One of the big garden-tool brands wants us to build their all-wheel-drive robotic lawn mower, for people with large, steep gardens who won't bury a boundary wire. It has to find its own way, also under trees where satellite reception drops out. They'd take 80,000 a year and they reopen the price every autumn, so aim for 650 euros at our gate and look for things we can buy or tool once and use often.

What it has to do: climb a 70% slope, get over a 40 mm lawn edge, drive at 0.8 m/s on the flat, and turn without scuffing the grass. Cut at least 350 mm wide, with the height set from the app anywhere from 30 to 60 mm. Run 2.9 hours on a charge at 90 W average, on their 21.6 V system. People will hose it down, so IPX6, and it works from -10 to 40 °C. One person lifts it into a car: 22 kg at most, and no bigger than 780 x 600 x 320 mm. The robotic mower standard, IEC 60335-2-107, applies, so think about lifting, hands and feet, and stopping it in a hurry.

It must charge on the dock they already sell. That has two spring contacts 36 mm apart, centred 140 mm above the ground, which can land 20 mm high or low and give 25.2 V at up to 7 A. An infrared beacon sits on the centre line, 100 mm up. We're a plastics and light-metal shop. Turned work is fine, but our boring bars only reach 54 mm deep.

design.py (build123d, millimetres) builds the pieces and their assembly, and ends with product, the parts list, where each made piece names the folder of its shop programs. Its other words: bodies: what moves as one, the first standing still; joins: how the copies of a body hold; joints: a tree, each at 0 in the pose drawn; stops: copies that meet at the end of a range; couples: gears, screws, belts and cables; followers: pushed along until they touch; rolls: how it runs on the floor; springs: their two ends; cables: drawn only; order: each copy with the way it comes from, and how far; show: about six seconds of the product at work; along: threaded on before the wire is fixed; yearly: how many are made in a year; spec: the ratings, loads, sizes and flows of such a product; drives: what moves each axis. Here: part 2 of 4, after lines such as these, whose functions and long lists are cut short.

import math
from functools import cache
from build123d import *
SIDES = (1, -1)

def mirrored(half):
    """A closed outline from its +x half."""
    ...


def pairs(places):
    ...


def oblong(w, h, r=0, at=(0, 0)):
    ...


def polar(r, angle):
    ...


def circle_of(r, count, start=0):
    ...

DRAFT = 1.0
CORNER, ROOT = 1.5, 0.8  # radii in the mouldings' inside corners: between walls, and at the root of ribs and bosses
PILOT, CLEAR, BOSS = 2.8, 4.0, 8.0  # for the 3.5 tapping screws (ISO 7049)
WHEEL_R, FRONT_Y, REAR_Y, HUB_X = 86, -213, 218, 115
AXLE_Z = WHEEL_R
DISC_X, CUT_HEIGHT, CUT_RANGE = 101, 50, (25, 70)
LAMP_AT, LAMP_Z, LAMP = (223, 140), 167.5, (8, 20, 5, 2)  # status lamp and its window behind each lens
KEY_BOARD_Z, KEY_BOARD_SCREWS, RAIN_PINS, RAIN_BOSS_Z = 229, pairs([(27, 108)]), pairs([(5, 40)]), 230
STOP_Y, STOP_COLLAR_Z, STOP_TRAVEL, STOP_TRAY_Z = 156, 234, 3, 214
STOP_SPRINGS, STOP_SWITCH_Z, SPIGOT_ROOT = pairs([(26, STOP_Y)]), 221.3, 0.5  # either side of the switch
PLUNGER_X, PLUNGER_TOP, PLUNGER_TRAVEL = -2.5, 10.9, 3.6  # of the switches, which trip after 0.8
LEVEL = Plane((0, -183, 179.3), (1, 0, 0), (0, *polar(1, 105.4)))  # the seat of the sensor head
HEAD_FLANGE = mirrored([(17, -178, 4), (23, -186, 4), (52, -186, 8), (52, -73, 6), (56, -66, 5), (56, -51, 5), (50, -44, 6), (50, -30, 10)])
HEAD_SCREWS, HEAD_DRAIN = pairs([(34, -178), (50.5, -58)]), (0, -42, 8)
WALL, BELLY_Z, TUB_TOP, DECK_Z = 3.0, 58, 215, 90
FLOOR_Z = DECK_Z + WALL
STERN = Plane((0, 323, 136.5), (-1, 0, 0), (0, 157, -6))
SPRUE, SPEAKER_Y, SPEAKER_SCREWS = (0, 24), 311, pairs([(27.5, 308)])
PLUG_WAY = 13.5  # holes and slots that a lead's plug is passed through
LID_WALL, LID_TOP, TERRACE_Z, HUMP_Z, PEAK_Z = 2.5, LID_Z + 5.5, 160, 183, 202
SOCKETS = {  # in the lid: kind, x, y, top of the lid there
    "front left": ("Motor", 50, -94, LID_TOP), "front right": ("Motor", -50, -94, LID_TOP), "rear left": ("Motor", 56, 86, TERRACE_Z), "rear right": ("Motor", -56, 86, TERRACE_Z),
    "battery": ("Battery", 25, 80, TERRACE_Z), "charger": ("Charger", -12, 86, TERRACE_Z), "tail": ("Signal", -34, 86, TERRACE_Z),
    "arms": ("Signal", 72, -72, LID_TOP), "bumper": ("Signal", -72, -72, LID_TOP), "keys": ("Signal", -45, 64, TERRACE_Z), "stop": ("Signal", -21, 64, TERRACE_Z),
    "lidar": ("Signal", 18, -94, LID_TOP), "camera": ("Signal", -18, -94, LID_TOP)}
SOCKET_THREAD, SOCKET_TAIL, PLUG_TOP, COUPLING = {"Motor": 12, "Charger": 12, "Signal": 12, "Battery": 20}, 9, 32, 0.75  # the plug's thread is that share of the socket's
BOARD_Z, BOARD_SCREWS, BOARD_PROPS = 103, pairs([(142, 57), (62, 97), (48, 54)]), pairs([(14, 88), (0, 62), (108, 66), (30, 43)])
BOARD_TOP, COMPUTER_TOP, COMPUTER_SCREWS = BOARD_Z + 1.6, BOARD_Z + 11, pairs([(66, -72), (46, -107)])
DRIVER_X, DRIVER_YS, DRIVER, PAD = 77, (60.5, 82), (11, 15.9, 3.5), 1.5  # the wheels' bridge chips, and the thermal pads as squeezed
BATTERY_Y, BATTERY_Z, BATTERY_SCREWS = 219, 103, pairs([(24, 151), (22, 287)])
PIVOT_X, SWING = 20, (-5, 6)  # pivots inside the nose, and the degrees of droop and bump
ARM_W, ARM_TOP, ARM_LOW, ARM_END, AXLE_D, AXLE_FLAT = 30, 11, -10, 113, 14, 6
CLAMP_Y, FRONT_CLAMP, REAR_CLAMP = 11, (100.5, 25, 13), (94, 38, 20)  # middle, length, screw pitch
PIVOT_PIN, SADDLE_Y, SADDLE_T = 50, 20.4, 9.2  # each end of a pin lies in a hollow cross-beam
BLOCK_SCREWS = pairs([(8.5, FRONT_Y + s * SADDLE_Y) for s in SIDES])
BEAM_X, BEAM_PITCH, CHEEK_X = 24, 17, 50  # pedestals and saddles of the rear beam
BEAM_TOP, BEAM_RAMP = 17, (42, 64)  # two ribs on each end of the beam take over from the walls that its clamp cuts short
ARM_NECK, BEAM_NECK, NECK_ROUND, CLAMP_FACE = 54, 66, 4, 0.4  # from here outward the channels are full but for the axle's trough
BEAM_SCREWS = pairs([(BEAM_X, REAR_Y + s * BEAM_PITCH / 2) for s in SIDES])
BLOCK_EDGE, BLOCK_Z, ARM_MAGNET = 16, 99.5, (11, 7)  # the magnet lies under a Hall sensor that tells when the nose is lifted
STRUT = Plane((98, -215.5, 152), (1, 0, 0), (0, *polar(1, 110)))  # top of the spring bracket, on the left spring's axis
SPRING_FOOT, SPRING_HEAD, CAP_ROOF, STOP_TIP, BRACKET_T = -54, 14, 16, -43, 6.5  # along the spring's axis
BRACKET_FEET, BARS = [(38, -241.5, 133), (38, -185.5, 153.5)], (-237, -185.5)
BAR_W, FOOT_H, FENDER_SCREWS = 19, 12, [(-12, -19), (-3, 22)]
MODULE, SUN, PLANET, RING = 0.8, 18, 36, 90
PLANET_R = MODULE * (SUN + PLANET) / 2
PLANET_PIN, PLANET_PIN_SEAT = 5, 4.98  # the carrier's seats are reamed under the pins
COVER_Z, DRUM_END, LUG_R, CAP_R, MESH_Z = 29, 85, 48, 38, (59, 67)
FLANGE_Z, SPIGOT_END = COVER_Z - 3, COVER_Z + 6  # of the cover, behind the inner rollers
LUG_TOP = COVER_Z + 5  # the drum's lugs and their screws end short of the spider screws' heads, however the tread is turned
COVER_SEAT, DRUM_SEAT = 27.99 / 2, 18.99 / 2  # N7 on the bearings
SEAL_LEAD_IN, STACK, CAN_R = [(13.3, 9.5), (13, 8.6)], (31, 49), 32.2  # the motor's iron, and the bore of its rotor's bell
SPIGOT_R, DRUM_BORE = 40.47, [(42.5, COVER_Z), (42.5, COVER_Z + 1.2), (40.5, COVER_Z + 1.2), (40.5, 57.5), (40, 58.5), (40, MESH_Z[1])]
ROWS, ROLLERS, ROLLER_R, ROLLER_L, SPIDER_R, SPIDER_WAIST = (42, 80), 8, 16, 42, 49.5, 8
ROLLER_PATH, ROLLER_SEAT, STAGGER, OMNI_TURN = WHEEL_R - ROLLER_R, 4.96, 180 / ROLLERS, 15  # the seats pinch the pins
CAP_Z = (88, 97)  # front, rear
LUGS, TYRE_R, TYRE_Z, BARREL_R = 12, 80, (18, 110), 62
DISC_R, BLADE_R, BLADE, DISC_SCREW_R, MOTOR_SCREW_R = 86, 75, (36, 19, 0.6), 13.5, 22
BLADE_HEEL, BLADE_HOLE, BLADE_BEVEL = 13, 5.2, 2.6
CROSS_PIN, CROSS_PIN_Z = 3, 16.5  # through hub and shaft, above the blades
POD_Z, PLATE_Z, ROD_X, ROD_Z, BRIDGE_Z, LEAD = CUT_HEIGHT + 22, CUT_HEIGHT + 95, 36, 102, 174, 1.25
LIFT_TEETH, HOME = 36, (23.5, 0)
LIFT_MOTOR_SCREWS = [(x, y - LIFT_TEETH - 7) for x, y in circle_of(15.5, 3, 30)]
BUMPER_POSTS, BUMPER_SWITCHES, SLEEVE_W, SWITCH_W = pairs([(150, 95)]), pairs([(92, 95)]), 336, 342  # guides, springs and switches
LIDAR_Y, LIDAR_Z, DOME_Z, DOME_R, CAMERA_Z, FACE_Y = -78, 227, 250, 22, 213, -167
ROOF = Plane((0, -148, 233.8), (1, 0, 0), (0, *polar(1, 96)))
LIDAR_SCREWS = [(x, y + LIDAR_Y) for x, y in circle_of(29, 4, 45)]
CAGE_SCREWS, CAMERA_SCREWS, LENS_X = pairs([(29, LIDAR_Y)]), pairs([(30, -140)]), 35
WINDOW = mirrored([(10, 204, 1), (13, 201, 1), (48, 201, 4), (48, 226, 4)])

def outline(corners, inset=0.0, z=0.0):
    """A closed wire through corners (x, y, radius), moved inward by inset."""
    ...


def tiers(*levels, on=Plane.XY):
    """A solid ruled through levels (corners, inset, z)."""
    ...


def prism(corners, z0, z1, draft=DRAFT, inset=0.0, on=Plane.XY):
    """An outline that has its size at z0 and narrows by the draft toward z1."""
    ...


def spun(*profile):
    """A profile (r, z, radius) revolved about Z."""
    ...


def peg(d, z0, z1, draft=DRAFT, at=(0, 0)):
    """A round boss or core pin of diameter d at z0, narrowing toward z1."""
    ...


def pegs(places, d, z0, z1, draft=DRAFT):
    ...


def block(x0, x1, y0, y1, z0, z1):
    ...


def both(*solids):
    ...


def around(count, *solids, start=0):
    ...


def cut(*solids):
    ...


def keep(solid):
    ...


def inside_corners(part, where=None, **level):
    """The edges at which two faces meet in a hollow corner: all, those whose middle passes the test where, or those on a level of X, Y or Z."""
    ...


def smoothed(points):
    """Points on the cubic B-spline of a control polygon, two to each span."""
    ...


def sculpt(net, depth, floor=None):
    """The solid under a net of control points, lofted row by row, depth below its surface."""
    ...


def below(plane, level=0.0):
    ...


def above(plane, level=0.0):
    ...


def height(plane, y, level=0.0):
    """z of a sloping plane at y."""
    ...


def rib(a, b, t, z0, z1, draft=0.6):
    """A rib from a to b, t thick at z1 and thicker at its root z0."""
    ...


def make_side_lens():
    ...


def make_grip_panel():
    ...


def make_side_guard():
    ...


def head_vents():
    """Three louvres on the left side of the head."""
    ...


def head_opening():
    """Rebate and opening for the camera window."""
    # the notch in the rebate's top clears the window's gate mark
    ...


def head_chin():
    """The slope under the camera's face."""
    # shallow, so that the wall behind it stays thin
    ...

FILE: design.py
def make_head_housing():
    front, rear = oblong(102, 76, 5, (0, FACE_Y + 38)), oblong(88, 114, 9, (0, -93))
    with BuildPart() as housing:
        add([prism(front, 180, 228.5, 1.2, -0.6), prism(rear, 180, 250, 1.5, -0.4) & below(ROOF)])
        add([rib((x, FACE_Y + 2), (x, -148), 1.5, 227.5, 230.3, 3) for x in range(-44, 45, 4)])  # cooling fins
        add(both(*(rib((41, y), (49, y), 1.5, 227.5, 230.3, 3) for y in range(-144, -99, 5)),
                 *(rib((41, y), (45.2, y), 1.5, 200, height(ROOF, y) - 6, 0.8) for y in range(-88, -45, 4))))
        cut(head_chin())
        add(prism(HEAD_FLANGE, 170, 235, 0) & below(LEVEL, WALL))
        add([peg(8.4, height(LEVEL, y, WALL) + 1.1, height(LEVEL, y) - 2, 0, (x, y)) for x, y in HEAD_SCREWS])
        cut(below(LEVEL), prism(oblong(94, 66.4, 3, (0, -128.2)), 178, 226, 1.5), prism(rear, 178, 250, 1.5, 2.2) & below(ROOF, -2.4))
        # bosses for lidar, camera and cage
        add([*(peg(7, LIDAR_Z, height(ROOF, y) - 1.2, -1.5, (x, y)) for x, y in LIDAR_SCREWS), *pegs(CAMERA_SCREWS, 7, CAMERA_Z + 8, height(ROOF, -140) - 1.2, -1.5),
             *pegs(CAGE_SCREWS, 10, height(ROOF, LIDAR_Y) - 1, 235, 1.5)])
        cut(head_opening(), both(*head_vents()), peg(2 * DOME_R + 2, 230, 250, 0, (0, LIDAR_Y)), pegs(HEAD_SCREWS, CLEAR, 170, 225, 0),
            pegs(LIDAR_SCREWS, 2.4, LIDAR_Z - 1, LIDAR_Z + 8, 0), pegs(CAMERA_SCREWS, 2.4, CAMERA_Z + 7, CAMERA_Z + 16, 0),
            pegs(CAGE_SCREWS, 3.4, 230, 245, 0), pegs(CAGE_SCREWS, 7, 237.5, 245, -1.5))
    return housing.part


def under_head_cap():
    """The room under the cap and between its two skirts, whose inner faces lean by 4 degrees."""
    return prism(mirrored([(100, -60), (100, -5), (43.95, -5), (43.6, 0, 1)]), -170, 60, 0, on=Plane(ROOF.origin, (1, 0, 0), -ROOF.y_dir))


def make_head_cap():
    plan = mirrored([(42, -151, 12), (42.5, -98, 2), (46.5, -95, 2), (46.5, -56, 3), (42, -53, 2), (41, -35, 9)])
    with BuildPart() as cap:
        add(prism(plan, 228, 256, 1.5) & below(ROOF, 2.3))
        add(spun((0, 238.5), (41.6, 238.5), (34.5, DOME_Z - 0.5), (33.5, DOME_Z), (0, DOME_Z)).moved(Pos(0, LIDAR_Y)))
        fillet(inside_corners(cap.part), 2.5)
        cut(under_head_cap(), spun((0, 236), (40.2, 236), (33, DOME_Z - 2.3, 1.2), (0, DOME_Z - 2.3)).moved(Pos(0, LIDAR_Y)))
        cut(peg(2 * DOME_R + 2, 240, 255, 0, (0, LIDAR_Y)), pegs(CAGE_SCREWS, 7.2, 240, 255, 0))
    return cap.part


def cage_room():
    with BuildPart() as room:
        with BuildSketch(Plane.XZ):
            with BuildLine():
                Polyline((0, 26.3), (0, -1), (24.6, -1), (24.2, 8))
                ThreePointArc((24.2, 8), (19.6, 19), (10, 26.3))
                Line((10, 26.3), (0, 26.3))
            make_face()
        revolve(axis=Axis.Z)
    return room.part


def make_lidar_cage():
    with BuildPart() as cage:
        with BuildSketch(Plane.XZ):
            with BuildLine():
                Polyline((0, 29), (0, 0), (31, 0), (30.5, 10), (27.6, 12))
                ThreePointArc((27.6, 12), (21.6, 22), (11.5, 29))
                Line((11.5, 29), (0, 29))
            make_face()
        revolve(axis=Axis.Z)
        keep(peg(26, 0, 30, 1.5).fuse(*(prism(oblong(70, 5.2), 0, 30, 1.5).rotate(Axis.Z, s * 45) for s in SIDES)))  # crown and four bows
        add(spun((0, 0), (33, 0), (32.96, 1.6), (31, 2.6), (0, 2.6)))
        cut(cage_room())
        add([peg(6.6, 1, 237.5 - DOME_Z, 1.5, (x, 0)) for x, y in CAGE_SCREWS])
        cut([peg(2.7, 237 - DOME_Z, -1, 0.9, (x, 0)) for x, y in CAGE_SCREWS])
    return cage.part


def make_camera_window():
    with BuildPart() as window:
        with BuildSketch():
            add(Face(outline(WINDOW, 0.1)))
            with Locations(*pairs([(LENS_X, CAMERA_Z + 1)])):
                Circle(6.1, mode=Mode.SUBTRACT)
            with Locations((0, CAMERA_Z + 4)):
                RectangleRounded(22.2, 8.2, 1.5, mode=Mode.SUBTRACT)
        extrude(amount=2)
    return window.part


def gear(teeth, module, backlash=0.1, tip=1.0, root=1.25):
    """The face of an involute spur gear of 20 degrees, a tooth on +x."""
    pitch, angle = teeth * module / 2, math.radians(20)
    base, top, low = pitch * math.cos(angle), pitch + tip * module, pitch - root * module
    involute = lambda r: math.tan(a := math.acos(min(base / r, 1))) - a
    half = lambda r: math.degrees((math.pi * module / 2 - backlash / 2) / (2 * pitch) + involute(pitch) - involute(r))
    radii = [max(base, low), (max(base, low) + top) / 2, top]
    edges = []
    for k in range(teeth):
        at = lambda r, side, k=k: polar(r, k * 360 / teeth + side * half(r))
        edges += [Edge.make_three_point_arc(*(at(r, s) for r in radii)) for s in SIDES]
        edges += [Edge.make_line(at(top, -1), at(top, 1)), Edge.make_line(at(low, 1), at(low, -1, k + 1))]
        edges += [Edge.make_line(at(low, s), at(base, s)) for s in SIDES if low < base]
    return Face(Wire(edges))


def d_bore(d, flat, z0, z1):
    """A round section with a flat at flat from the axis, toward -y."""
    return peg(d, z0, z1, 0) - block(-d, d, -d, -flat, z0 - 1, z1 + 1)


def along_x(solid):
    return solid.moved(Plane.YZ.location)


def channel(x0, x1, top=ARM_TOP):
    """The outside of arms and beam, which are channels open below."""
    add([prism(oblong(x1 - x0, ARM_W, 2, ((x0 + x1) / 2, 0)), 0, z, 1.5) for z in (top, ARM_LOW)])


def clamp_room(x):
    """The room for an axle's clamp, from x outward; the channel's walls run out into the clamp's face with a wide round."""
    return prism([(x - 0.3, ARM_LOW - 1), (ARM_END + 1, ARM_LOW - 1), (ARM_END + 1, CLAMP_FACE), (x, CLAMP_FACE, NECK_ROUND)], -30, 30, 0, on=Plane.XZ)


def plug_slot(x):
    """The slot in the channel's top that a wheel's plug is passed through; it widens toward the core."""
    return prism(oblong(22, PLUG_WAY, 4, (x, 0)), ARM_TOP, ARM_TOP - 4, -3)


def neck(x):
    """What stays of a channel's hollow above the clamp's face, from x outward."""
    return prism(oblong(60, 60, 0, (x + 30, 0)), ARM_TOP, CLAMP_FACE, 3)


def trough(x):
    """The bed of an axle and the way of its lead, through a neck that begins at x."""
    return along_x(peg(AXLE_D, x - 6, 150, 0))


def clamp_holes(clamp, x0=0):
    return [(clamp[0] - x0 + a * clamp[2] / 2, b * CLAMP_Y) for a in SIDES for b in SIDES]


def make_swing_arm(cast=False):
    end, seat = ARM_END - PIVOT_X, Plane(STRUT.offset(SPRING_FOOT).origin - Vector(PIVOT_X, FRONT_Y, AXLE_Z), (1, 0, 0), STRUT.z_dir)
    x, y = seat.origin.X, seat.origin.Y
    with BuildPart() as arm:
        channel(2, end)
        add(spun((0, -15.3), (4, -15.3), (9.6, -14.9), (9.6, 14.9), (4, 15.3), (0, 15.3)).moved(Rot(90, 0, 0)))  # eye
        add([peg(21, 0, 24, 1.5, (x, y + 0.5)) & below(seat), spun((0, -1), (6.7, -1), (4.9, 3), (0, 3)).moved(seat.location)])  # spring seat
        add(prism([(x - 19, y - 3), (x - 6, y - 3), (x - 6, y + 8.5)], CLAMP_FACE, 4, 1.5))  # gusset between neck and seat
        cut(prism(oblong(63, ARM_W - 7, 2, (38.5, 0)), ARM_LOW, ARM_TOP - 3, 2) - neck(ARM_NECK), plug_slot(28.5),
            trough(ARM_NECK), clamp_room(64), peg(9, 0, 15, 2, (x, y + 3.5)),
            pegs([(FRONT_CLAMP[0] - PIVOT_X, s * CLAMP_Y) for s in SIDES], 5, 0, 8.5, 2))
        add(peg(10, ARM_TOP - 2, ARM_TOP - 5, 2, ARM_MAGNET))
        cut(peg(6.2, ARM_TOP - 3, ARM_TOP + 1, -1.5, ARM_MAGNET))
        if cast:
            cut(peg(9.4, -16, 16).moved(Rot(90, 0, 0)), pegs(clamp_holes(FRONT_CLAMP, PIVOT_X), 2.9, 0, 9, 1.5))
        else:
            cut(peg(10, -16, 16, 0).moved(Rot(90, 0, 0)), pegs(clamp_holes(FRONT_CLAMP, PIVOT_X), 4, 0, 24, 0))
    return arm.part


def make_rear_beam(cast=False):
    holes, seats = pairs(clamp_holes(REAR_CLAMP)), [(x, y - REAR_Y) for x, y in BEAM_SCREWS]
    with BuildPart() as beam:  # runs through the tail and carries both rear axles
        channel(-ARM_END, ARM_END, BEAM_TOP)
        cut(prism(mirrored([(BEAM_RAMP[0], ARM_TOP, 10), (BEAM_RAMP[1], BEAM_TOP), (BEAM_RAMP[1], BEAM_TOP + 1)]), -20, 20, 0, on=Plane.XZ),
            prism(oblong(2 * ARM_END + 2, AXLE_D), ARM_TOP, BEAM_TOP + 1, -3))
        cut(prism(oblong(160, ARM_W - 7, 2), ARM_LOW, ARM_TOP - 3, 2).cut(*both(neck(BEAM_NECK))),
            both(clamp_room(72.5), trough(BEAM_NECK), plug_slot(53), *(prism(oblong(11, 4, 1.5, (REAR_CLAMP[0], s * CLAMP_Y)), 0, 8, 3) for s in SIDES)))
        add([*pegs(seats, 8.4, ARM_LOW, ARM_TOP - 2, -1.5), *(rib((s * BEAM_X, -8), (s * BEAM_X, 8), 2.4, ARM_TOP - 2, ARM_LOW, 1.5) for s in SIDES)])
        if cast:
            cut(pegs(holes, 2.9, 0, 9, 1.5), [peg(3, *ends, 1.5, at) for at in seats for ends in ((ARM_LOW, -1), (ARM_TOP, 2))])
        else:
            cut(pegs(holes + seats, 4, ARM_LOW, BEAM_TOP + 1, 0))
    return beam.part


def make_axle_clamp(clamp=FRONT_CLAMP):
    length = clamp[1]
    with BuildPart() as cap:
        add(prism(oblong(length, ARM_W, 3), -0.4, -7, 2))
        add(along_x(spun((0, -length / 2 + 0.25), (7, -length / 2 + 0.25), (11, -length / 2 + 0.45), (11, length / 2 - 0.45), (7, length / 2 - 0.25), (0, length / 2 - 0.25))) & below(Plane.XY, -5))
        cut(along_x(d_bore(AXLE_D + 0.05, AXLE_FLAT, -length, length)), pegs(clamp_holes(clamp, clamp[0]), 4.5, -8, 0, -1.5), pegs(clamp_holes(clamp, clamp[0]), 7.4, -7, -12, -2))
    return cap.part


def make_pivot_block():
    top, sensors = BLOCK_Z - AXLE_Z, pairs([(PIVOT_X + ARM_MAGNET[0], ARM_MAGNET[1])])
    pads = pairs([(PIVOT_X, s * SADDLE_Y) for s in SIDES])
    with BuildPart() as pivot:  # presses both pins into their saddles, and carries the arms' sensors
        add(prism(mirrored([(26, -28.5, 2), (26, -14, 3), (PIVOT_X + BLOCK_EDGE, -8, 3), (PIVOT_X + BLOCK_EDGE, 12, 3), (26, 16, 2), (26, 28.5, 2)]), top, top + WALL, 2))
        add([prism(oblong(11.4, SADDLE_T + 1.6, 0, (x, y + math.copysign(0.8, y))), 0, top + 1, -0.6) for x, y in pads])
        add([rib((-24, s * (PIVOT_PIN / 2 + 1.5)), (24, s * (PIVOT_PIN / 2 + 1.5)), 2, top + 1, -4) for s in SIDES])  # end stops of the pins
        cut([prism(oblong(6.6, SADDLE_T - 3.4, 1, (x, y + math.copysign(0.6, y))), 6.6, top + 4, -DRAFT) for x, y in pads])
        add(pegs(sensors, 9.4, top + 1, top + 6))
        cut(pegs(sensors, 6.1, top - 1, top + 7, 0))
        cut([peg(8, -PIVOT_PIN / 2 - 0.5, PIVOT_PIN / 2 + 0.5, 0).moved(Pos(s * PIVOT_X, 0, 0) * Rot(90, 0, 0)) for s in SIDES], [peg(CLEAR, 0, 20, 0, (x, y - FRONT_Y)) for x, y in BLOCK_SCREWS])
    return pivot.part


BOOT_WALL = 1.5
BOOT = [*((oblong(38, 36, 4, (0, 0.5)), inset, x) for inset, x in ((-0.35, 27), (-0.35, 39.5), (-0.8, 41), (1.8, 43.5), (0, 45.5), (2.2, 48))),
        *((oblong(ARM_W, ARM_TOP - ARM_LOW, 0.7, (0, 0.5)), 0.6 - BOOT_WALL, x) for x in (52.5, 55))]


def make_arm_boot():
    with BuildPart() as boot:
        add(tiers(*BOOT, on=Plane.YZ))
        cut(tiers(*((corners, inset + BOOT_WALL, x) for corners, inset, x in BOOT), on=Plane.YZ))
    return boot.part


def make_spring_bracket(cast=False):
    plan = [(59, -256, 1), (117, -228, 12), (117, -207, 12), (77.5, -163, 1)]
    with BuildPart() as bracket:  # two triangles, tied by two bars through the nose
        add([*both(prism(plan, 180, 125, 0.8, -0.4)), *(prism(oblong(156, BAR_W, 2, (0, y)), 180, 125, 0.8, -0.2) for y in BARS)])
        cut(above(STRUT), below(STRUT, -BRACKET_T))
        cut(both(prism([(65.5, -243, 1.5), (77, -234, 2), (82, -199, 2), (75, -176, 1.5)], 130, 180, -1.5, 0.6) & above(STRUT, -3)))
        for x, y, z in pairs(BRACKET_FEET):
            add([peg(9, height(STRUT, y) - 3, z, 2, (x, y)), peg(9, height(STRUT, y) - 3, z + FOOT_H, 2, (x, y))])
            cut(peg(CLEAR, z + FOOT_H + 1, z - 1, -1.5, (x, y)))
        if cast:
            cut(both(peg(17, 140, 160, -2, (STRUT.origin.X, STRUT.origin.Y + 1.1))))
        else:
            cut(both(*(hole.moved(STRUT.location) for hole in (peg(24, -10, 1, 0), *pegs(FENDER_SCREWS, 3, -10, 1, 0)))))
    return bracket.part


def make_bump_stop():
    with BuildPart() as stop:  # hangs inside the spring, whose last coil holds its flange in the cap
        add(spun((0, STOP_TIP), (3.3, STOP_TIP, 1), (6.6, SPRING_HEAD), (8.6, SPRING_HEAD), (8.5, CAP_ROOF), (4.7, CAP_ROOF), (1.6, STOP_TIP + 3), (0, STOP_TIP + 3)))
    return stop.part


def make_spring_cap(cast=False):
    stock = 0.4 * cast
    with BuildPart() as cap:
        add(spun((0, -8), (12 + stock, -8), (12 + stock * 1.5, -stock), (15.5, -stock), (15.2, 15), (12.5, 19), (0, 19)))  # M24 x 1.5
        add(prism(oblong(9, 30), 17, 23, 6) & spun((0, 15), (15, 15), (11, 23), (0, 23)))  # grip
        cut(spun((0, -8), (9.8, -8), (9.2, CAP_ROOF), (0, CAP_ROOF)))
        if not cast:
            cut(spun((10.9, -2.5), (13, -2.5), (13, 0), (10.9, 0)), spun((11, -8), (12.1, -8), (12.1, -6.9)))
    return cap.part


@cache
def fender_skin(depth=0.0):
    """The body under the left fender's top face, about the bracket's plane."""
    flat, fin = 2.6, -6.5
    # the wing rises inboard of the inner rollers, which lean toward it on the bump stop
    wing = {24: (9, 9, 7, 4, 2, -4, -13), 30: (27, 27, 21, 11, 2, -10, -22), 40: (41, 41, 35, 23, 6, -13, -31),
            64: (47, 46, 41, 29, 9, -11, -32), 84: (46, 45, 39, 27, 7, -13, -34), 104: (44, 43, 36, 23, 3, -25, -50)}
    columns = []
    for u in (-60, -42, -24, -8, 5, 12, 17, 20, *wing):
        edge = -43 + (min(u, 22) + 41) * 0.48
        front = [(-105, fin), (edge - 40, fin), (edge - 24, fin), (edge - 16, fin), (edge - 10, fin), (edge - 6, flat), (edge, flat)]
        arch = wing.get(u, (flat,) * 5 + (-2, -10))
        columns.append([*(Vector(u, v, w + arch[0] - flat) for v, w in front), *(Vector(u, v, w) for v, w in zip((-4, 10, 27, 45, 62, 78, 95), arch))])
    return sculpt(list(zip(*map(smoothed, zip(*columns)))), depth, floor=-70)


@cache
def make_fender():
    plan = [(-36, -91, 6), (14, -73, 8), (20, -22, 30), (20, -9, 6), (63, 8, 7), (66, 54, 20), (86, 68, 5), (62, 78, 14), (22, 56, 20), (6, 36, 6), (-25, 63, 3.5), (-39.5, -44, 20)]
    with BuildPart() as bead:  # the field inside the raised rim
        add(prism(plan, -40, 60, 0, 3))
        cut(fender_skin())
    with BuildPart() as fender:
        add(prism(plan, -40, 60, 0))
        keep(fender_skin(-0.7))
        cut(fender_skin(2), bead.part)
        add(pegs(FENDER_SCREWS, 8, 0, 3.6, 0))
        cut(peg(32, -5, 15, 0), pegs(FENDER_SCREWS, 3.4, -5, 10, 0))
    return fender.part

# The axle rises in steps, so that seal and bearing pass the clamped end without touching it; the wheel bearings' standing rings slide on and are bonded
LAND_R, SEAT_R, END_R = 7.45, 7.49, 2.99
DRUM_BEARING_Z, END_FLOAT = 75, 0.5  # the cover's bearing locates the wheel; the drum's finds its own place on the journal
JOURNAL_Z = DRUM_BEARING_Z - END_FLOAT
AXLE = [(AXLE_D / 2 - 0.5, -30), (AXLE_D / 2, -29.5), (AXLE_D / 2, -0.8), (LAND_R, 0.6), (LAND_R, 9.2), (SEAT_R, 9.5), (SEAT_R, 16.5), (9, 16.5), (9, 30), (7.5, 30), (7.5, 37.5), (7, 38),
        (5.2, 38), (5.2, 40), (4, 40), (4, JOURNAL_Z - 0.4), (3.6, JOURNAL_Z), (END_R, JOURNAL_Z), (END_R, 80.6), (2.6, 81)]
AXLE_BORE, AXLE_SLOT, CARRIER_Z, CARRIER_FLAT = (8, 27), (6, 18.5, 26.5), (67.5, 73.5), 3.2


def make_axle():
    with BuildPart() as axle:  # seats of 15 for bearing 6902 and the lip seal, of 8 for two 688, of 6 for 626
        add(spun((AXLE_BORE[0] / 2, -30), *AXLE, (0, 81), (0, AXLE_BORE[1] + 2.4), (AXLE_BORE[0] / 2, AXLE_BORE[1])))
        cut(block(-8, 8, -9, -AXLE_FLAT, -31, -1.5), block(-5, 5, -5, -CARRIER_FLAT, CARRIER_Z[0], 76))
        with BuildSketch(Plane.XZ):  # the lead's way out
            with Locations((0, (AXLE_SLOT[1] + AXLE_SLOT[2]) / 2)):
                SlotCenterToCenter(AXLE_SLOT[2] - AXLE_SLOT[1], AXLE_SLOT[0], rotation=90)
        extrude(amount=10, mode=Mode.SUBTRACT)
    return axle.part


def make_hub_cover(cast=False):
    s = 0.5 * cast
    outside = [(0 if cast else 9, 0), (17.3, 0), (17.6, 10), (20.4, 10), (20.6, 16), (35.4, 21), (36, FLANGE_Z), (44.8, FLANGE_Z), (45, COVER_Z + s),
               (SPIGOT_R + s * 1.4, COVER_Z + s), (SPIGOT_R + s, SPIGOT_END - 0.5), (40 + s, SPIGOT_END)]
    inside = [(36.8, SPIGOT_END), (36.5, 30.5), (33, 30), (32.6, 23.6), (16, 19), (14.5, 17), (COVER_SEAT - s, 16.5), (COVER_SEAT - s * 1.5, 9.5 + s), *([(13 - s, 9.5 + s)] if cast else SEAL_LEAD_IN), (13 - s * 1.5, 2 + s), (0 if cast else 9, 2 + s)]
    with BuildPart() as cover:  # seats of 28 for bearing 6902 and of 26 for the lip seal
        add(spun(*outside, *inside))
        with PolarLocations(0, 12):
            add(prism([(19, 11), (21, 11), (35, 19.4), (35, 22), (19, 17)], -2, 2, 0, on=Plane.XZ) & rib((18, 0), (37, 0), 1.8, 23, 10, 2))
        with PolarLocations(LUG_R, 6):
            add(prism([(-5, -4.2), (4.2, -4.2, 4.1), (4.2, 4.2, 4.1), (-5, 4.2)], COVER_Z + s, FLANGE_Z, 2))
            cut(peg(3.4, FLANGE_Z - 1, COVER_Z + 2, -1.5))
    return cover.part


def make_hub_drum(cast=False):
    s = 0.5 * cast
    outside = [(45, COVER_Z - s), (44.8, LUG_TOP), (43.7, LUG_TOP), (43, DRUM_END - 1), (42, DRUM_END), (0, DRUM_END)]
    nave = [(0, 82.5), (7, 82.5), (7.1, 81 - s), (DRUM_SEAT - s * 1.5, 81 - s), (DRUM_SEAT - s, 74.5), (13, 74.5), (13.4, 82), (37.5, 82), (38, MESH_Z[1] - s)]
    bore = [(39.4, MESH_Z[1] - s), (40.2, COVER_Z - s)] if cast else DRUM_BORE[::-1]
    with BuildPart() as drum:  # seats of 19 for bearing 626 and of 80 for the ring gear, groove for O-ring 81 x 1.5
        add(spun(*outside, *nave, *bore))
        with PolarLocations(LUG_R, 6):
            add(prism([(-4.5, -4.2), (4.2, -4.2, 4.1), (4.2, 4.2, 4.1), (-4.5, 4.2)], COVER_Z - s, LUG_TOP, 2))
            if not cast:
                cut(peg(3, COVER_Z - 1, LUG_TOP + 1, 0))
        with PolarLocations(CAP_R, 6):
            add(peg(8.4, 83, 69.5, 2))
            cut(peg(2.9, DRUM_END, 74, 1.5) if cast else spun((0, DRUM_END), (2, DRUM_END), (2, 75.5), (1.65, 75.5), (1.65, 72.5), (0, 71.5)))
    return drum.part


SUN_HUB, SUN_BORE = [(5.7, 50.3), (6.02, 50.7), (6.02, 55)], 8.6


def make_sun_gear():
    with BuildPart() as sun:  # pressed into the rotor
        extrude(gear(SUN, MODULE).moved(Pos(0, 0, SUN_HUB[-1][1])), amount=MESH_Z[1] - SUN_HUB[-1][1], dir=(0, 0, 1))
        add(spun((0, SUN_HUB[0][1]), *SUN_HUB, (0, SUN_HUB[-1][1])))
        cut(peg(SUN_BORE, 50, 70, 0))
    return sun.part


def make_planet_gear():
    with BuildPart() as planet:
        extrude(gear(PLANET, MODULE, 0.2), amount=MESH_Z[1] - MESH_Z[0], dir=(0, 0, 1))
        cut(spun((4.9, 0), (11, 0), (10.8, 2.6), (5.1, 2.6)), spun((4.9, 8), (11, 8), (10.8, 5.4), (5.1, 5.4)), peg(5.25, -1, 10, 0))
    return planet.part


def make_ring_gear():
    with BuildPart() as ring:  # bonded, since the drum grows away from it when warm
        with BuildSketch():
            Circle(39.95)
            add(gear(RING, MODULE, -0.12, 1.25, 0.85).rotate(Axis.Z, 180 / RING), mode=Mode.SUBTRACT)
        extrude(amount=MESH_Z[1] - MESH_Z[0])
    return ring.part


def make_planet_carrier(seat=PLANET_PIN_SEAT):
    with BuildPart() as carrier:
        with BuildSketch():
            RegularPolygon(PLANET_R + 13, 3)
            fillet(vertices(), 6.5)
            with PolarLocations(PLANET_R, 3):
                Circle(seat / 2, mode=Mode.SUBTRACT)
        extrude(amount=CARRIER_Z[1] - CARRIER_Z[0])
        cut(d_bore(7.95, CARRIER_FLAT, -1, 8))
    return carrier.part


def knuckles(ring_r):
    """Half of each elbow that holds the ends of two roller pins, with its spoke, on z = 0."""
    corner = ROLLER_PATH * math.tan(math.pi / ROLLERS)
    axis = Pos(ROLLER_PATH, 0, 0) * Rot(-90, 0, 0)
    wedge = prism([(0, 0), (120, 0), polar(130, STAGGER)], 0, 10, 0)
    half = (spun((0, ROLLER_L / 2 + 0.5), (4.4, ROLLER_L / 2 + 0.5), (7, ROLLER_L / 2 + 0.8), (7, corner + 5), (0, corner + 5)).moved(axis) & wedge).rotate(Axis.Z, -STAGGER)
    with PolarLocations(0, ROLLERS):
        add([half, half.mirror(Plane.XZ), rib((ring_r - 1, 0), (ROLLER_PATH + 1, 0), 4, 0, 6, 1.5)])
    cut(around(ROLLERS, peg(ROLLER_SEAT, -corner, corner, 0).moved(axis), start=STAGGER))
    keep(peg(2 * (ROLLER_PATH + 12.7), 0, 30))  # blunts the elbows


def make_roller_spider():
    deep = (ROWS[1] - ROWS[0]) / 2
    with BuildPart() as spider:  # two stand back to back, half a pitch apart
        add(spun((50.3, 0), (53.2, 0), (52.9, deep), (50.6, deep)))
        boss = prism([(52, -4.9), (52, 4.9), (45.8, 3.1, 3.4), (45.8, -3.1, 3.4)], 0, deep, 0.8)
        add(around(ROLLERS, boss, boss.rotate(Axis.Z, STAGGER)))
        knuckles(53)
        cut(pegs(circle_of(SPIDER_R, ROLLERS) + circle_of(SPIDER_R, ROLLERS, STAGGER), CLEAR - 0.2, SPIDER_WAIST, 0, -DRAFT),
            pegs(circle_of(SPIDER_R, ROLLERS), CLEAR - 0.2, SPIDER_WAIST, deep, -0.8), pegs(circle_of(SPIDER_R, ROLLERS, STAGGER), PILOT - 0.2, SPIDER_WAIST, deep, -0.8))
    return spider.part


def make_roller_retainer(web=False):
    with BuildPart() as retainer:
        add(spun((45.3, 0), (53.2, 0), (53.1, 4), (45.4, 4)) if not web else
            spun((43.5, 0), (53.2, 0), (53.1, 4), (46, 4), (45.8, CAP_Z[0] - ROWS[1]), (0, CAP_Z[0] - ROWS[1]), (0, DRUM_END - ROWS[1]), (43.2, DRUM_END - ROWS[1])))
        knuckles(53)
        cut(pegs(circle_of(SPIDER_R, ROLLERS), CLEAR - 0.2, -1, 7, 0), pegs(circle_of(SPIDER_R, ROLLERS), 7, 4, 7, -2))
        if web:
            cut(pegs(circle_of(CAP_R, 6, -OMNI_TURN - STAGGER), 4.5, 0, 10, 0))
    return retainer.part


def make_roller():
    half, crown = ROLLER_L / 2, lambda t: math.sqrt(WHEEL_R ** 2 - t * t) - ROLLER_PATH
    with BuildPart() as grooves:
        add([spun((crown(t) - 2.4, t - 0.7), (17, t - 1.1), (17, t + 1.1), (crown(t) - 2.4, t + 0.7)) for t in (-14, -8.4, -2.8, 2.8, 8.4, 14)])
        cut(around(4, prism([(0, -18), (crown(18) - 0.8, -18), (ROLLER_R - 0.3, 0, 70), (crown(18) - 0.8, 18), (0, 18)], -0.8, 0.8, 0, on=Plane.XZ)))
    with BuildPart() as roller:
        with BuildSketch(Plane.XZ) as section:
            with BuildLine():
                Polyline((crown(half), half), (5, half), (5, -half), (crown(half), -half))
                ThreePointArc((crown(half), -half), (ROLLER_R, 0), (crown(half), half))
            make_face()
            fillet(section.vertices().group_by(Axis.X)[-1], 3.5)
        revolve(axis=Axis.Z)
        cut(grooves.part.solids())
    return roller.part


BUSH_BORE = 5.25  # it runs on the standing pin, with room to swell


def make_roller_bush():
    with BuildPart() as bush:
        Cylinder(5, ROLLER_L + 0.4)
        Hole(BUSH_BORE / 2)
    return bush.part


def make_rear_rim():
    z0 = TYRE_Z[0] + 1
    with BuildPart() as rim:  # barrel, ribs and bosses behind the cap
        add(spun((59.6, z0, CORNER + WALL), (71.6, z0), (71.56, z0 + 3), (BARREL_R + 0.4, z0 + 3, CORNER), (BARREL_R - 0.4, 96), (59.3, 96), (59, 88, CORNER), (0, 88), (0, DRUM_END), (58.8, DRUM_END, CORNER)))
        add(around(12, rib((44.6, 0), (59.6, 0), 1.6, DRUM_END + 1, 40), start=15))
        add(around(LUGS // 2, *(rib((61, s * 2.9), (64, s * 2.9), 1.6, z0 + 2, 90, 0.5) for s in SIDES)))  # keys for the tyre's webs
        with PolarLocations(CAP_R, 6):
            add(peg(10, 87, CAP_Z[1]))
            cut(peg(4.4, DRUM_END, 100, -DRAFT))
        fillet(inside_corners(rim.part), ROOT)
    return rim.part


def make_rear_tyre():
    z0, z1 = TYRE_Z
    middle = (z0 + z1) / 2
    lug = prism([(TYRE_R - 8, -6.5), (WHEEL_R - 0.05, -2.7), (WHEEL_R - 0.05, 2.7), (TYRE_R - 8, 6.5)], z0, z1, 0) & prism(
        [(TYRE_R - 2, middle - 10), (WHEEL_R + 1, middle - 5), (WHEEL_R + 1, z1 - 13), (TYRE_R - 5, z1 - 3), (TYRE_R - 7, z1 - 5), (TYRE_R - 7, middle - 10)], -8, 8, 0, on=Plane.XZ)
    sipes = [block(TYRE_R - 2.6, WHEEL_R, -0.8, 0.8, middle + 17, z1).rotate(Axis.Z, 180 / LUGS + 3.3 * (k - 2.5)) for k in range(6)]
    inner = lambda solid: solid.rotate(Axis((0, 0, middle), (1, 0, 0)), 180).rotate(Axis.Z, 180 / LUGS)
    with BuildPart() as tyre:
        add(spun((72, z0), (75, z0), (TYRE_R, z0 + 8, 12), (TYRE_R, z1 - 8, 12), (74, z1, 6), (62.8, z1), (62.8, z1 - 5), (71.5, z1 - 6, 2)))
        cut([make_sleeve(2 * WHEEL_R, 2 * TYRE_R - 2, middle + s * w - 0.7, middle + s * w + 0.7) for s in SIDES for w in (23, 30)])  # cross the sipes
        # webs that are stretched over the rim's barrel, with a toe that the hub cap holds
        web = [(BARREL_R - 0.1, z0 + 4.2), (73, z0 + 4.2), (73, z1 - 3), (59.5, z1 - 3), (59.5, 96), (BARREL_R - 0.9, 96)]
        add(around(LUGS, prism(web, -1.4, 1.4, 0, on=Plane.XZ)))
        add(around(LUGS, lug, inner(lug)))
        cut(around(LUGS, *sipes, *map(inner, sipes)))
    return tyre.part


def make_hub_cap():
    with BuildPart() as cap:
        add(spun((0, 9.5), (32.5, 9.5), (33, 8.7), (46, 6, 1.5), (47.5, 2.2), (49.5, 2.2), (57.5, 13, 0), (58.2, 13), (58.3, 12), (62.4, 12), (62.36, 10), (58, 10), (50.6, 0), (46, 0), (44.6, 3.9), (32, 6.4), (0, 7.1)))
        with PolarLocations(CAP_R, 6):
            add(peg(10.6, 0, 6.5, -DRAFT))
            cut(peg(4.5, -1, 4, 0), peg(7.6, 3, 12, -2))
    return cap.part


def make_trim_ring():
    with BuildPart() as ring:
        add(spun((58.4, 12), (62.4, 12), (62.3, 14, 0.8), (58.5, 14, 0.8)))
    return ring.part


BAY, BAY_Z = [(42, -14, 11), (64, -29.5, 30), (160, -84), (160, 84), (64, 29.5, 30), (42, 14, 11)], BLADE[2] + 0.4


def under_disc():
    """The room below a disc: six bays for the blades between its ribs, and a dish round the hub."""
    with BuildPart() as under:
        add(spun((21, 3), (30, -5), (155, -3), (155, -40), (0, -40), (0, 3)))
        add(around(6, tiers((BAY, -4.2, -6), (BAY, 0, BAY_Z))))
    return under.part


def make_cutting_disc():
    with BuildPart() as over:
        add(spun((22, 6), (31, -2.2), (DISC_R + 4, -1.2), (DISC_R + 4, 15), (0, 15), (0, 6)))
        cut(around(6, tiers((BAY, -6.6, -4), (BAY, -2, BAY_Z + 2.8))))
    with BuildPart() as disc:
        add(peg(2 * DISC_R, -6, 8))
        cut(under_disc())
        cut(over.part)
        add(pegs(circle_of(BLADE_R, 6), 10, BAY_Z + 1, BAY_Z + 9))
        fillet(inside_corners(disc.part), CORNER)
        cut(pegs(circle_of(BLADE_R, 6), 5, 0, BAY_Z + 7.5, 0), peg(16.2, 0, 10, 0), pegs(circle_of(DISC_SCREW_R, 3), 4.5, 0, 10, 0))
    return disc.part


def make_blade():
    length, width, thick = BLADE
    with BuildPart() as blade:  # about its pivot; a second hole lets it be turned end for end
        with BuildSketch(Plane.YZ.offset(-BLADE_HEEL)):
            Polygon(*mirrored([(width / 2, 0), (width / 2 - BLADE_BEVEL, thick)]), align=None)
        extrude(amount=length)
        with Locations((0, 0, thick), (length - 2 * BLADE_HEEL, 0, thick)):
            Hole(BLADE_HOLE / 2)
    return blade.part


DISC_HUB = [(7.6, -3), (8, -2.6), (8, 6), (18.5, 6), (19, 6.5), (19, 12), (11, 12), (11, 20.5), (10.5, 21)]


def make_disc_hub():
    with BuildPart() as hub:  # sits on the motor's 8 mm shaft, and a spring pin through both carries it and drives it
        add(spun((0, -3), *DISC_HUB, (4, 21), (4, 2), (0, 2)))
        cut(pegs(circle_of(DISC_SCREW_R, 3), 4, 5, 12, 0), peg(CROSS_PIN, -12, 12, 0, (0, CROSS_PIN_Z)).moved(Plane.XZ.location))
    return hub.part


CARRIER_BORES, SLEEVE_Z = pairs([(0, 0), (ROD_X, 0)]), (PLATE_Z - 18, PLATE_Z + WALL + 6)  # of 10, for the nut and the rods' bushes
ROD_BUSH = (10.1, 8.25, SLEEVE_Z[0], SLEEVE_Z[1] - 1)  # the bore closes by 0.1 as it is pressed in


def make_motor_carrier(cast=False):
    top, pods, rods = PLATE_Z + WALL, pairs([(DISC_X, 0)]), pairs([(ROD_X, 0)])
    plan = mirrored([(44, -13, 10), (70, -42, 16), (DISC_X + 43, -42, 41), (DISC_X + 43, 42, 41), (70, 42, 16), (44, 13, 10)])
    with BuildPart() as carrier:  # two pods on a ribbed plate; they lead the motors' heat out into the deck
        add(prism(plan, top, PLATE_Z))
        add([*pegs(pods, 68, PLATE_Z + 1, POD_Z), *(spun((37, PLATE_Z + 1), (39.6, PLATE_Z + 1), (39.35, PLATE_Z - 6), (37.45, PLATE_Z - 6)).moved(Pos(*at)) for at in pods)])
        add([*pegs(rods, 15, PLATE_Z + 1, SLEEVE_Z[0], 1.2), *pegs(rods, 15, top - 1, SLEEVE_Z[1], 2), peg(15, PLATE_Z + 1, top - 13, 1.5)])
        add([rib((-x, s * 10.5), (x, s * 10.5), 2.2, *ends, 2) for s in SIDES for x, ends in ((52, (PLATE_Z + 1, PLATE_Z - 9)), (50, (top - 1, top + 5.5)))])
        add(both(*(rib((47, s * 10.5), (86, s * 34), 2.6, top - 1, top + 11, 2) for s in SIDES)))  # carry each pod over its neck
        add(peg(10, PLATE_Z + 1, PLATE_Z - 2, 2, HOME))
        cut(pegs(pods, 63, top, POD_Z + WALL, 1.3), pegs(pods, 26.1, POD_Z, POD_Z + 4, -2), [peg(8.8 if cast else 10, top - 6, z, -1.2 * cast, at) for at in CARRIER_BORES for z in (126, top + 7)],
            peg(6.1, top - 3, top, -2, HOME), [peg(4.4, POD_Z, POD_Z + 4, -2, (x + a, b)) for x, y in pods for a, b in circle_of(MOTOR_SCREW_R, 4, 45)])
        cut([spun((25.25, -1.2), (27.15, -1.2), (27.25, 0), (25.15, 0)).moved(Pos(*at, POD_Z + WALL)) for at in pods])  # grooves for O-ring 51 x 1.5
    return carrier.part


def make_rod_bush():
    outer, inner, z0, z1 = ROD_BUSH
    with BuildPart() as bush:
        add(spun((inner / 2, z0), (outer / 2 - 0.2, z0), (outer / 2, z0 + 0.6), (outer / 2, z1 - 0.6), (outer / 2 - 0.2, z1), (inner / 2, z1)))
    return bush.part


CUFF_R = 39.2
CUFF_LEAD_IN = [(CUFF_R + 0.8, 0), (CUFF_R, 0.9)]  # it clears the root of the chassis' collar
FOLDS = [(CUFF_R, 0), *((45.3 if k % 2 else CUFF_R, 6 + k * (PLATE_Z - FLOOR_Z - 12) / 10) for k in range(11)), (CUFF_R, PLATE_Z - FLOOR_Z)]


def make_bellows():
    with BuildPart() as bellows:
        add(spun(*CUFF_LEAD_IN, *FOLDS[1:], *((r + 1.5, z) for r, z in reversed(FOLDS))))
    return bellows.part


ROD_L, ROD_STUD, TOMMY = BRIDGE_Z - ROD_Z, [(2.4, -8.4), (3, -7.8), (3, 0), (4, 0)], (3, 5)


def make_guide_rod():
    with BuildPart() as rod:  # M6 stud, hole for a tommy bar, M4 in its top
        add(spun((0, ROD_STUD[0][1]), *ROD_STUD, (4, ROD_L - 0.3), (3.7, ROD_L), (2, ROD_L), (2, ROD_L - 10), (1.65, ROD_L - 10), (1.65, ROD_L - 13), (0, ROD_L - 14)))
        cut(make_sleeve(7, 4.6, -2, 0), peg(TOMMY[0], -5, 5, 0, (0, TOMMY[1])).moved(Plane.XZ.location))
    return rod.part


LEAD_SCREW = [(2.6, 94), (2.98, 94.4), (2.98, 103), (4, 103), (4, 172.1), (3.5, 172.6), (2.96, 172.6), (2.96, 191.6), (2.6, 192)]
GEAR_Z, GEAR_FLAT, CLIP_Z = 181, 2.46, 189


def make_lead_screw():
    with BuildPart() as screw:  # M8, which locks itself
        add(spun((0, 94), *LEAD_SCREW, (0, 192)))
        cut(block(-4, 4, -4, -GEAR_FLAT, GEAR_Z, 193), spun((2, CLIP_Z), (4, CLIP_Z), (4, CLIP_Z + 0.8), (2, CLIP_Z + 0.8)))  # flat for the gear, groove for DIN 6799 4
    return screw.part


def make_lift_gear():
    with BuildPart() as wheel:
        extrude(gear(LIFT_TEETH, 1, 0.25), amount=8, dir=(0, 0, 1))
        cut(spun((5.6, 0), (14.5, 0), (14.3, 2.6), (5.8, 2.6)), spun((5.6, 8), (14.5, 8), (14.3, 5.4), (5.8, 5.4)), d_bore(5.94, 2.48, -1, 9))
    return wheel.part


BRIDGE = mirrored([(21, -64, 8), (23, -24, 6), (44, -8, 5), (44, 8, 5), (12, 14, 8)])
BRIDGE_HOLES = [(8, (0, 0)), (12.4, (0, -LIFT_TEETH)), (6, HOME), *((4.5, at) for at in pairs([(ROD_X, 0)])), *((3.4, at) for at in LIFT_MOTOR_SCREWS)]


def make_lift_bridge():
    with BuildPart() as bridge:  # ties the guide rods, and carries lift motor and home sensor
        with BuildSketch():
            add(Face(outline(BRIDGE)))
            for d, at in BRIDGE_HOLES:
                with Locations(at):
                    Circle(d / 2, mode=Mode.SUBTRACT)
        extrude(amount=2, dir=(0, 0, 1))
    return bridge.part


MAIN_BOARD = mirrored([(52, 34, 2), (62, 44, 2), (80, 44, 2), (88, 49, 2), (148, 49, 2), (148, 77, 3), (65, 103.5, 3)])
KEY_BOARD = mirrored([(54, 84, 3), (54, 114, 3)])


def board(corners, screws, d):
    with BuildSketch() as plan:
        add(Face(outline(corners)))
        with Locations(*screws):
            Circle(d / 2, mode=Mode.SUBTRACT)
    extrude(plan.sketch, amount=1.6, dir=(0, 0, 1))


def make_main_board():
    with BuildPart() as main:
        board(MAIN_BOARD, BOARD_SCREWS, 3.7)
    return main.part


def make_key_board():
    with BuildPart() as keys:
        board(KEY_BOARD, KEY_BOARD_SCREWS, 3.2)
    return keys.part


def make_screw(name):
    """A standard screw by its name, shank down from the face that bears on the work."""
    kind, size = name.split()[:2]
    d, length = map(float, size.lstrip("M").split("x"))
    head, high, tip = {"TAPPING": (1.89 * d, 0.83 * d, 0.8 * d), "ISO4762": (1.5 * d + 1, d, 0.12 * d), "ISO7045": (1.9 * d, 0.79 * d, 0.12 * d)}[kind]
    crown = [(head / 2, 0), (head / 2, high, 0.1 * d if kind == "ISO4762" else 0.4 * d)]
    with BuildPart() as screw:
        add(spun((0, -length), (d * (0.1 if kind == "TAPPING" else 0.38), -length), (d / 2, tip - length), (d / 2, 0), *crown, (0, high)))
        with BuildSketch(Plane.XY.offset(high)):
            if kind == "ISO4762":
                RegularPolygon((d + 2) / 4, 6, major_radius=False)
            else:
                Rectangle(d, 0.22 * d)
                Rectangle(0.22 * d, d)
        extrude(amount=-0.5 * d, mode=Mode.SUBTRACT)
    return screw.part


def make_beam_screw():
    with BuildPart() as screw:  # with its captive washer
        add([make_screw("ISO4762 M4x16").moved(Pos(0, 0, 0.8)), peg(9, 0, 0.8, 0)])
    return screw.part


def make_blade_screw():
    with BuildPart() as screw:
        add(spun((0, -7), (1.5, -7), (2, -6.5), (2, -1), (2.5, -1), (2.5, 0), (4.5, 0), (4.5, 2.6, 1.8), (0, 2.6)))
        cut(prism(oblong(4, 0.9), 0.8, 3, 0), prism(oblong(0.9, 4), 0.8, 3, 0))
    return screw.part


def make_sleeve(outer, inner, z0, z1):
    """Bearing rings, bushes, washers, inserts, pins, magnets and coil springs."""
    with BuildPart() as sleeve:
        with BuildSketch(Plane.XY.offset(z0)):
            Circle(outer / 2)
            if inner:
                Circle(inner / 2, mode=Mode.SUBTRACT)
        extrude(amount=z1 - z0)
    return sleeve.part


def make_flanged_bush():
    with BuildPart() as bush:
        add(spun((3, 1), (6, 1), (6, 0), (4, 0), (4, -4.5), (3.7, -5), (3, -5)))
    return bush.part


def make_lift_nut():
    with BuildPart() as nut:
        add(spun((4, 0), (4.8, 0), (5.025, -0.8), (5.025, -13), (7, -13), (7, -14.5), (4, -14.5)))
    return nut.part


def make_hall_sensor():
    with BuildPart() as sensor:
        add(spun((0, -6), (2.7, -6), (2.97, -5.5), (2.97, 0), (4, 0), (4, 4), (0, 4)))
    return sensor.part


def make_cuff_tie():
    with BuildPart() as tie:
        add([make_sleeve(2 * CUFF_R + 5, 2 * CUFF_R + 2.8, 0, 2.5), block(-2.2, 2.2, -CUFF_R - 5.5, -CUFF_R - 2, 0, 2.5)])
    return tie.part


def make_clip():
    with BuildPart() as clip:
        add(make_sleeve(9, 4, 0, 0.7))
        cut(block(0, 5, -1.7, 1.7, 0, 1))
    return clip.part


def make_planet_pin():
    with BuildPart() as pin:
        add(spun((0, -1.2), (4, -1.2), (4, 0), (PLANET_PIN / 2, 0), (PLANET_PIN / 2, 14.4), (2.2, 14.8), (0, 14.8)))
    return pin.part


def make_shaft_seal():
    with BuildPart() as seal:
        add(spun((12.6, 0), (13, 0.7), (13, 6.3), (12.6, 7), (11.6, 7), (11.5, 2), (9.6, 2), (9.6, 6.6), (9, 6.6), (LAND_R, 5), (8.9, 2), (9, 0)))
    return seal.part


def make_o_ring(d):
    with BuildPart() as ring:
        Torus(d / 2 + 0.75, 0.75)
    return ring.part


def make_lead_seal():
    with BuildPart() as seal:
        add(spun((2, -1.5), (5, -1.5), (5, 0), (3.9, 0), *((r, z + k) for k in (1, 3.5, 6) for r, z in ((3.9, 0), (4.35, 0.4), (4.35, 1), (3.9, 1.6))), (3.7, 8.5), (2, 8.5)))
    return seal.part


def make_stator():
    z0, z1 = STACK
    with BuildPart() as stator:  # twelve wound teeth on a spider, with the Hall board
        add(spun((7.48, 30), (20, 30), (20, z1), (14, z1), (12, 38), (7.48, 38)))
        with PolarLocations(0, 12):
            add([block(19, 29, -2.2, 2.2, z0, z1), prism(oblong(9.4, z1 - z0 + 7, 3, (0, (z0 + z1 - 1) / 2)), 20.5, 28, 0, on=Plane.YZ),
                 spun((29, z0), (30.5, z0), (30.5, z1), (29, z1)) & block(25, 32, -6.6, 6.6, z0, z1)])
        add(spun((17, 25.6), (29.5, 25.6), (29.5, 27.2), (17, 27.2)))
    return stator.part


def make_rotor():
    z0, z1 = STACK
    with BuildPart() as rotor:  # steel bell with fourteen magnets
        add(spun((CAN_R, z0), (35, z0), (35, 53), (33, 55), (6, 55), (6, 50.2), (7, 50.2), (7, 50), (15.99 / 2, 50), (15.99 / 2, 40), (10.5, 40), (10.5, 53), (CAN_R, 53)))
        with PolarLocations(0, 14):
            add(spun((31, z0), (CAN_R + 0.1, z0), (CAN_R + 0.1, z1), (31, z1)) & block(28, 35, -6, 6, z0, z1))
        cut(pegs(circle_of(22, 6), 10, 52, 56, 0))
    return rotor.part


def make_cutter_motor():
    with BuildPart() as motor:
        add(spun((4.05, -2.5), (13, -2.5), (13, 0), (28.5, 0), (28.5, 9), (28, 9), (28, 53), (28.5, 53), (28.5, 62, 2), (0, 62), (0, 58), (4.05, 58)))
        cut(pegs(circle_of(MOTOR_SCREW_R, 4, 45), 4, 0, 8, 0))
    return motor.part


def make_cutter_shaft():
    with BuildPart() as shaft:
        add(spun((0, -23), (3.5, -23), (3.985, -22.5), (3.985, 57.5), (0, 57.5)))
        cut(peg(CROSS_PIN, -5, 5, 0, (0, CUT_HEIGHT + CROSS_PIN_Z - POD_Z - WALL)).moved(Plane.XZ.location))
    return shaft.part


def make_lift_motor():
    with BuildPart() as motor:
        add([peg(37, -22, 0, 0, (0, -7)), peg(34.5, -52.8, -22, 0, (0, -7)), peg(32, -58.8, -52.8, 0, (0, -7)), peg(12, 0, 6, 0)])
        cut(peg(6.1, -6, 6, 0), [peg(3, -4.5, 0, 0, (x, y - 7)) for x, y in circle_of(15.5, 6, 30)])
    return motor.part


def make_lift_shaft():
    with BuildPart() as shaft:
        add([peg(6, -6, 7, 0), d_bore(6, 2.5, 7, 21)])
    return shaft.part


def make_switch():
    with BuildPart() as switch:
        add([block(-9.9, 9.9, -3.2, 3.2, -2.9, 7.3), block(-8.4, 8.4, -2, 2, -9.3, -2.9)])
        cut(peg(2.1, 2.2, 7.3, 0, (PLUNGER_X, 0)), [peg(2.35, -4, 4, 0, (s * 4.75, 0)).moved(Plane.XZ.location) for s in SIDES])
    return switch.part


def make_gland():
    with BuildPart() as gland:
        add(spun((3.2, -8), (6, -8), (6, 7), (8.3, 7), (8.3, 17), (6, 22), (3.2, 22)))
        with BuildSketch():
            RegularPolygon(7.5, 6, major_radius=False)
            Circle(3.2, mode=Mode.SUBTRACT)
        extrude(amount=3.5)
    return gland.part


def make_lock_nut(d):
    with BuildPart() as nut:
        with BuildSketch():
            RegularPolygon({12: 15, 20: 24}[d] / 2, 6, major_radius=False)
            Circle(d / 2, mode=Mode.SUBTRACT)
        extrude(amount=5)
    return nut.part


def make_socket(d):
    with BuildPart() as shell:  # from the face of its flange, which seals under the lid
        add(spun((0, -SOCKET_TAIL), (d / 2 - 1, -SOCKET_TAIL), (d / 2 - 1, -2.5), (d / 2 + 2.5, -2.5), (d / 2 + 2.5, 0), (d / 2, 0), (d / 2, 8.5), (d / 2 - 0.5, 9), (COUPLING * d / 2, 9), (COUPLING * d / 2, 2), (0, 2)))
    return shell.part


def make_plug(d):
    with BuildPart() as plug:
        add(spun((0, 2), (COUPLING * d / 2 - 0.5, 2), (COUPLING * d / 2, 2.5), (COUPLING * d / 2, 9), (d / 2, 9), (d / 2, 19), (d / 2 - 1, 20), (d / 2 - 1, 25), (d / 2 - 2.5, PLUG_TOP), (0, PLUG_TOP)))
    return plug.part


def make_case(w, h, t, r=0.5):
    """Chips, thermal pads and potted modules."""
    with BuildPart() as case:
        with BuildSketch():
            RectangleRounded(w, h, r)
        extrude(amount=t)
    return case.part


def make_vent():
    with BuildPart() as vent:
        add(spun((0, -8), (6, -8), (6, 0), (8.5, 0), (8.5, 7, 2), (0, 7)))
    return vent.part


def make_battery():
    case = oblong(82, 122, 18, (0, BATTERY_Y))
    with BuildPart() as pack:
        add([prism(case, 0, 76, 0), *(prism(case, z, z + 2, 0, -1.5) for z in (24, 48, 72)), prism(case, 76, 79, 30, 2)])
        add([prism(oblong(85, 2, 0, (0, BATTERY_Y + 16 * k)), 0, 74, 0) for k in range(-2, 3)])
        add([prism(oblong(11, 22, 5, (x, y + math.copysign(5.5, BATTERY_Y - y))), 0, 3, 0) for x, y in BATTERY_SCREWS])
        cut(pegs(BATTERY_SCREWS, CLEAR, -1, 4, 0))
    return pack.part


def make_computer():
    with BuildPart() as module:
        add([prism(mirrored([(52, -112, 3), (71, -90, 3), (71, -67, 3)]), 0, 2, 0), block(-40, 40, -110, -72, 2, COMPUTER_TOP - BOARD_Z)])
        cut(pegs(COMPUTER_SCREWS, 3.7, -1, 3, 0))
    return module.part


def make_antenna():
    with BuildPart() as antenna:
        add([prism(oblong(44, 44, 3), 0, 2, 0), prism(oblong(36, 36, 4), 2, 6, 0), prism(oblong(25, 25, 3), 6, 10, 0)])
    return antenna.part


def make_speaker():
    with BuildPart() as speaker:
        add([prism(oblong(44, 15, 4, (0, SPEAKER_Y - 2)), 0, 10, 0), prism(oblong(63, 8, 3.9, (0, SPEAKER_SCREWS[0][1])), 8, 10, 0)])
        cut(prism(oblong(39, 11, 5, (0, SPEAKER_Y - 2)), 0, 2.5, 30), pegs(SPEAKER_SCREWS, CLEAR, 7, 11, 0))
    return speaker.part


def make_key_socket():
    with BuildPart() as switch:
        add([prism(oblong(20, 10), -13, 2.2, 0), prism(oblong(24, 13, 1), 2.2, 3.7, 0)])
        cut(prism(oblong(13.96, 3.96, 0.8), 3.7, -10.5, 0.6))
    return switch.part


def make_lidar():
    with BuildPart() as lidar:
        add([peg(48, -13, -3, 0), prism(oblong(50, 50, 4), -3, 0, 0), peg(2 * DOME_R + 1, 0, DOME_Z - LIDAR_Z + 2, 0)])
        with Locations((0, 0, DOME_Z - LIDAR_Z + 1.5)):
            Sphere(DOME_R)
        cut([peg(3.2, -4, 1, 0, (x, y - LIDAR_Y)) for x, y in LIDAR_SCREWS])
    return lidar.part


def make_camera():
    with BuildPart() as camera:
        add([block(-44, 44, FACE_Y + 3.5, FACE_Y + 15.5, CAMERA_Z - 6, CAMERA_Z + 10), block(-36, 36, FACE_Y + 15, -135, CAMERA_Z + 5, CAMERA_Z + 8)])
        with Locations(Plane.XZ.offset(-FACE_Y)):
            add([spun((0, -4), (6, -4), (6, -0.2), (4.8, -0.2), (3, -1.6), (0, -1)).moved(Pos(s * LENS_X, CAMERA_Z + 1)) for s in SIDES])
        cut(pegs(CAMERA_SCREWS, 3.2, 210, 230, 0))
    return camera.part


def make_lamp():
    with BuildPart() as lamp:
        add(prism(oblong(22, 8, 1.5), -3.5, -0.2, 0))
        cut([peg(1.2, -5, 5, 0).moved(Pos(x, 0, 0.1) * Rot(90, 0, 0)) for x in range(-8, 9, 2)])
    return lamp.part


def other_side(part):
    with BuildPart() as twin:
        add(part.mirror(Plane.YZ))
    return twin.part


def make_right_lens():
    return other_side(make_side_lens())


def make_right_grip_panel():
    return other_side(make_grip_panel())


def make_right_side_guard():
    return other_side(make_side_guard())


def make_right_swing_arm(cast=False):
    return other_side(make_swing_arm(cast))


def make_right_fender():
    return other_side(make_fender())


def make_rear_axle_clamp():
    return make_axle_clamp(REAR_CLAMP)


def make_roller_face_plate():
    return make_roller_retainer(web=True)


HERE, FLIP = Location(), Rot(180, 0, 0)
CORNERS = {"front left": (1, FRONT_Y), "front right": (-1, FRONT_Y), "rear left": (1, REAR_Y), "rear right": (-1, REAR_Y)}
HUBS = [Plane((s * HUB_X, y, AXLE_Z), (0, s, 0), (s, 0, 0)).location for s, y in CORNERS.values()]

PIVOTS = [Pos(s * PIVOT_X, FRONT_Y, AXLE_Z) for s in SIDES]
STRUTS = [Plane((s * STRUT.origin.X, STRUT.origin.Y, STRUT.origin.Z), (1, 0, 0), STRUT.z_dir).location for s in SIDES]
DISCS = [Pos(s * DISC_X, 0, CUT_HEIGHT) for s in SIDES]
MOTORS = [Pos(s * DISC_X, 0, POD_Z + WALL) for s in SIDES]
BLADES = [disc * Rot(0, 0, 60 * k) * Pos(BLADE_R, 0, 0) for disc in DISCS for k in range(6)]
PLANETS = [hub * Rot(0, 0, 120 * k) * Pos(PLANET_R, 0, MESH_Z[0]) for hub in HUBS for k in range(3)]
ROW_PLACES = [hub * Pos(0, 0, z) * Rot(0, 0, OMNI_TURN + k * STAGGER) for hub in HUBS[:2] for k, z in enumerate(ROWS)]
ROLLER_PLACES = [row * Rot(0, 0, STAGGER * (2 * k + 1)) * Pos(ROLLER_PATH, 0, 0) * Rot(90, 0, 0) for row in ROW_PLACES for k in range(ROLLERS)]
RETAINERS = [row * FLIP if k % 2 == 0 else row for k, row in enumerate(ROW_PLACES)]
CAPS = [hub * Pos(0, 0, CAP_Z[k // 2]) for k, hub in enumerate(HUBS)]
CLAMPS = [Pos(s * (FRONT_CLAMP if y < 0 else REAR_CLAMP)[0], y, AXLE_Z) for s, y in CORNERS.values()]
FRONT, TAIL = Plane.XZ.location, STERN.location
SWITCHES = [*(FRONT * Pos(x, z, SWITCH_W) for x, z in BUMPER_SWITCHES), Pos(-PLUNGER_X, STOP_Y, STOP_SWITCH_Z)]
ARM_MAGNETS = pairs([(PIVOT_X + ARM_MAGNET[0], FRONT_Y + ARM_MAGNET[1])])
SOCKET_PLACES = {kind: [Pos(x, y, z - LID_WALL) for other, x, y, z in SOCKETS.values() if other == kind] for kind in SOCKET_THREAD}
SOCKET_NUTS = [Pos(x, y, z) for kind, x, y, z in SOCKETS.values() if kind != "Battery"]
DRIVERS = [Pos(x, y, BOARD_TOP) for x, y in pairs([(DRIVER_X, y) for y in DRIVER_YS])]
LAMPS = [Pos(*at, LAMP_Z) for at in pairs([LAMP_AT])]
LIFT_DRIVE = Pos(0, -LIFT_TEETH, BRIDGE_Z)
STOP_SPRING, BUMPER_SPRING, SUSPENSION_SPRING = (13, 11, 0, 33.6), (16, 14, 0, 20.3), (18, 13.6, 0, SPRING_HEAD - SPRING_FOOT)
BEARINGS = {"Cover bearing": ("6902", 15, 19.2, 28, 7, (9.5,)), "Drum bearing": ("626", 6, 10.2, 19, 6, (DRUM_BEARING_Z,)), "Rotor bearing": ("688", 8, 10.6, 16, 5, (40, 45))}
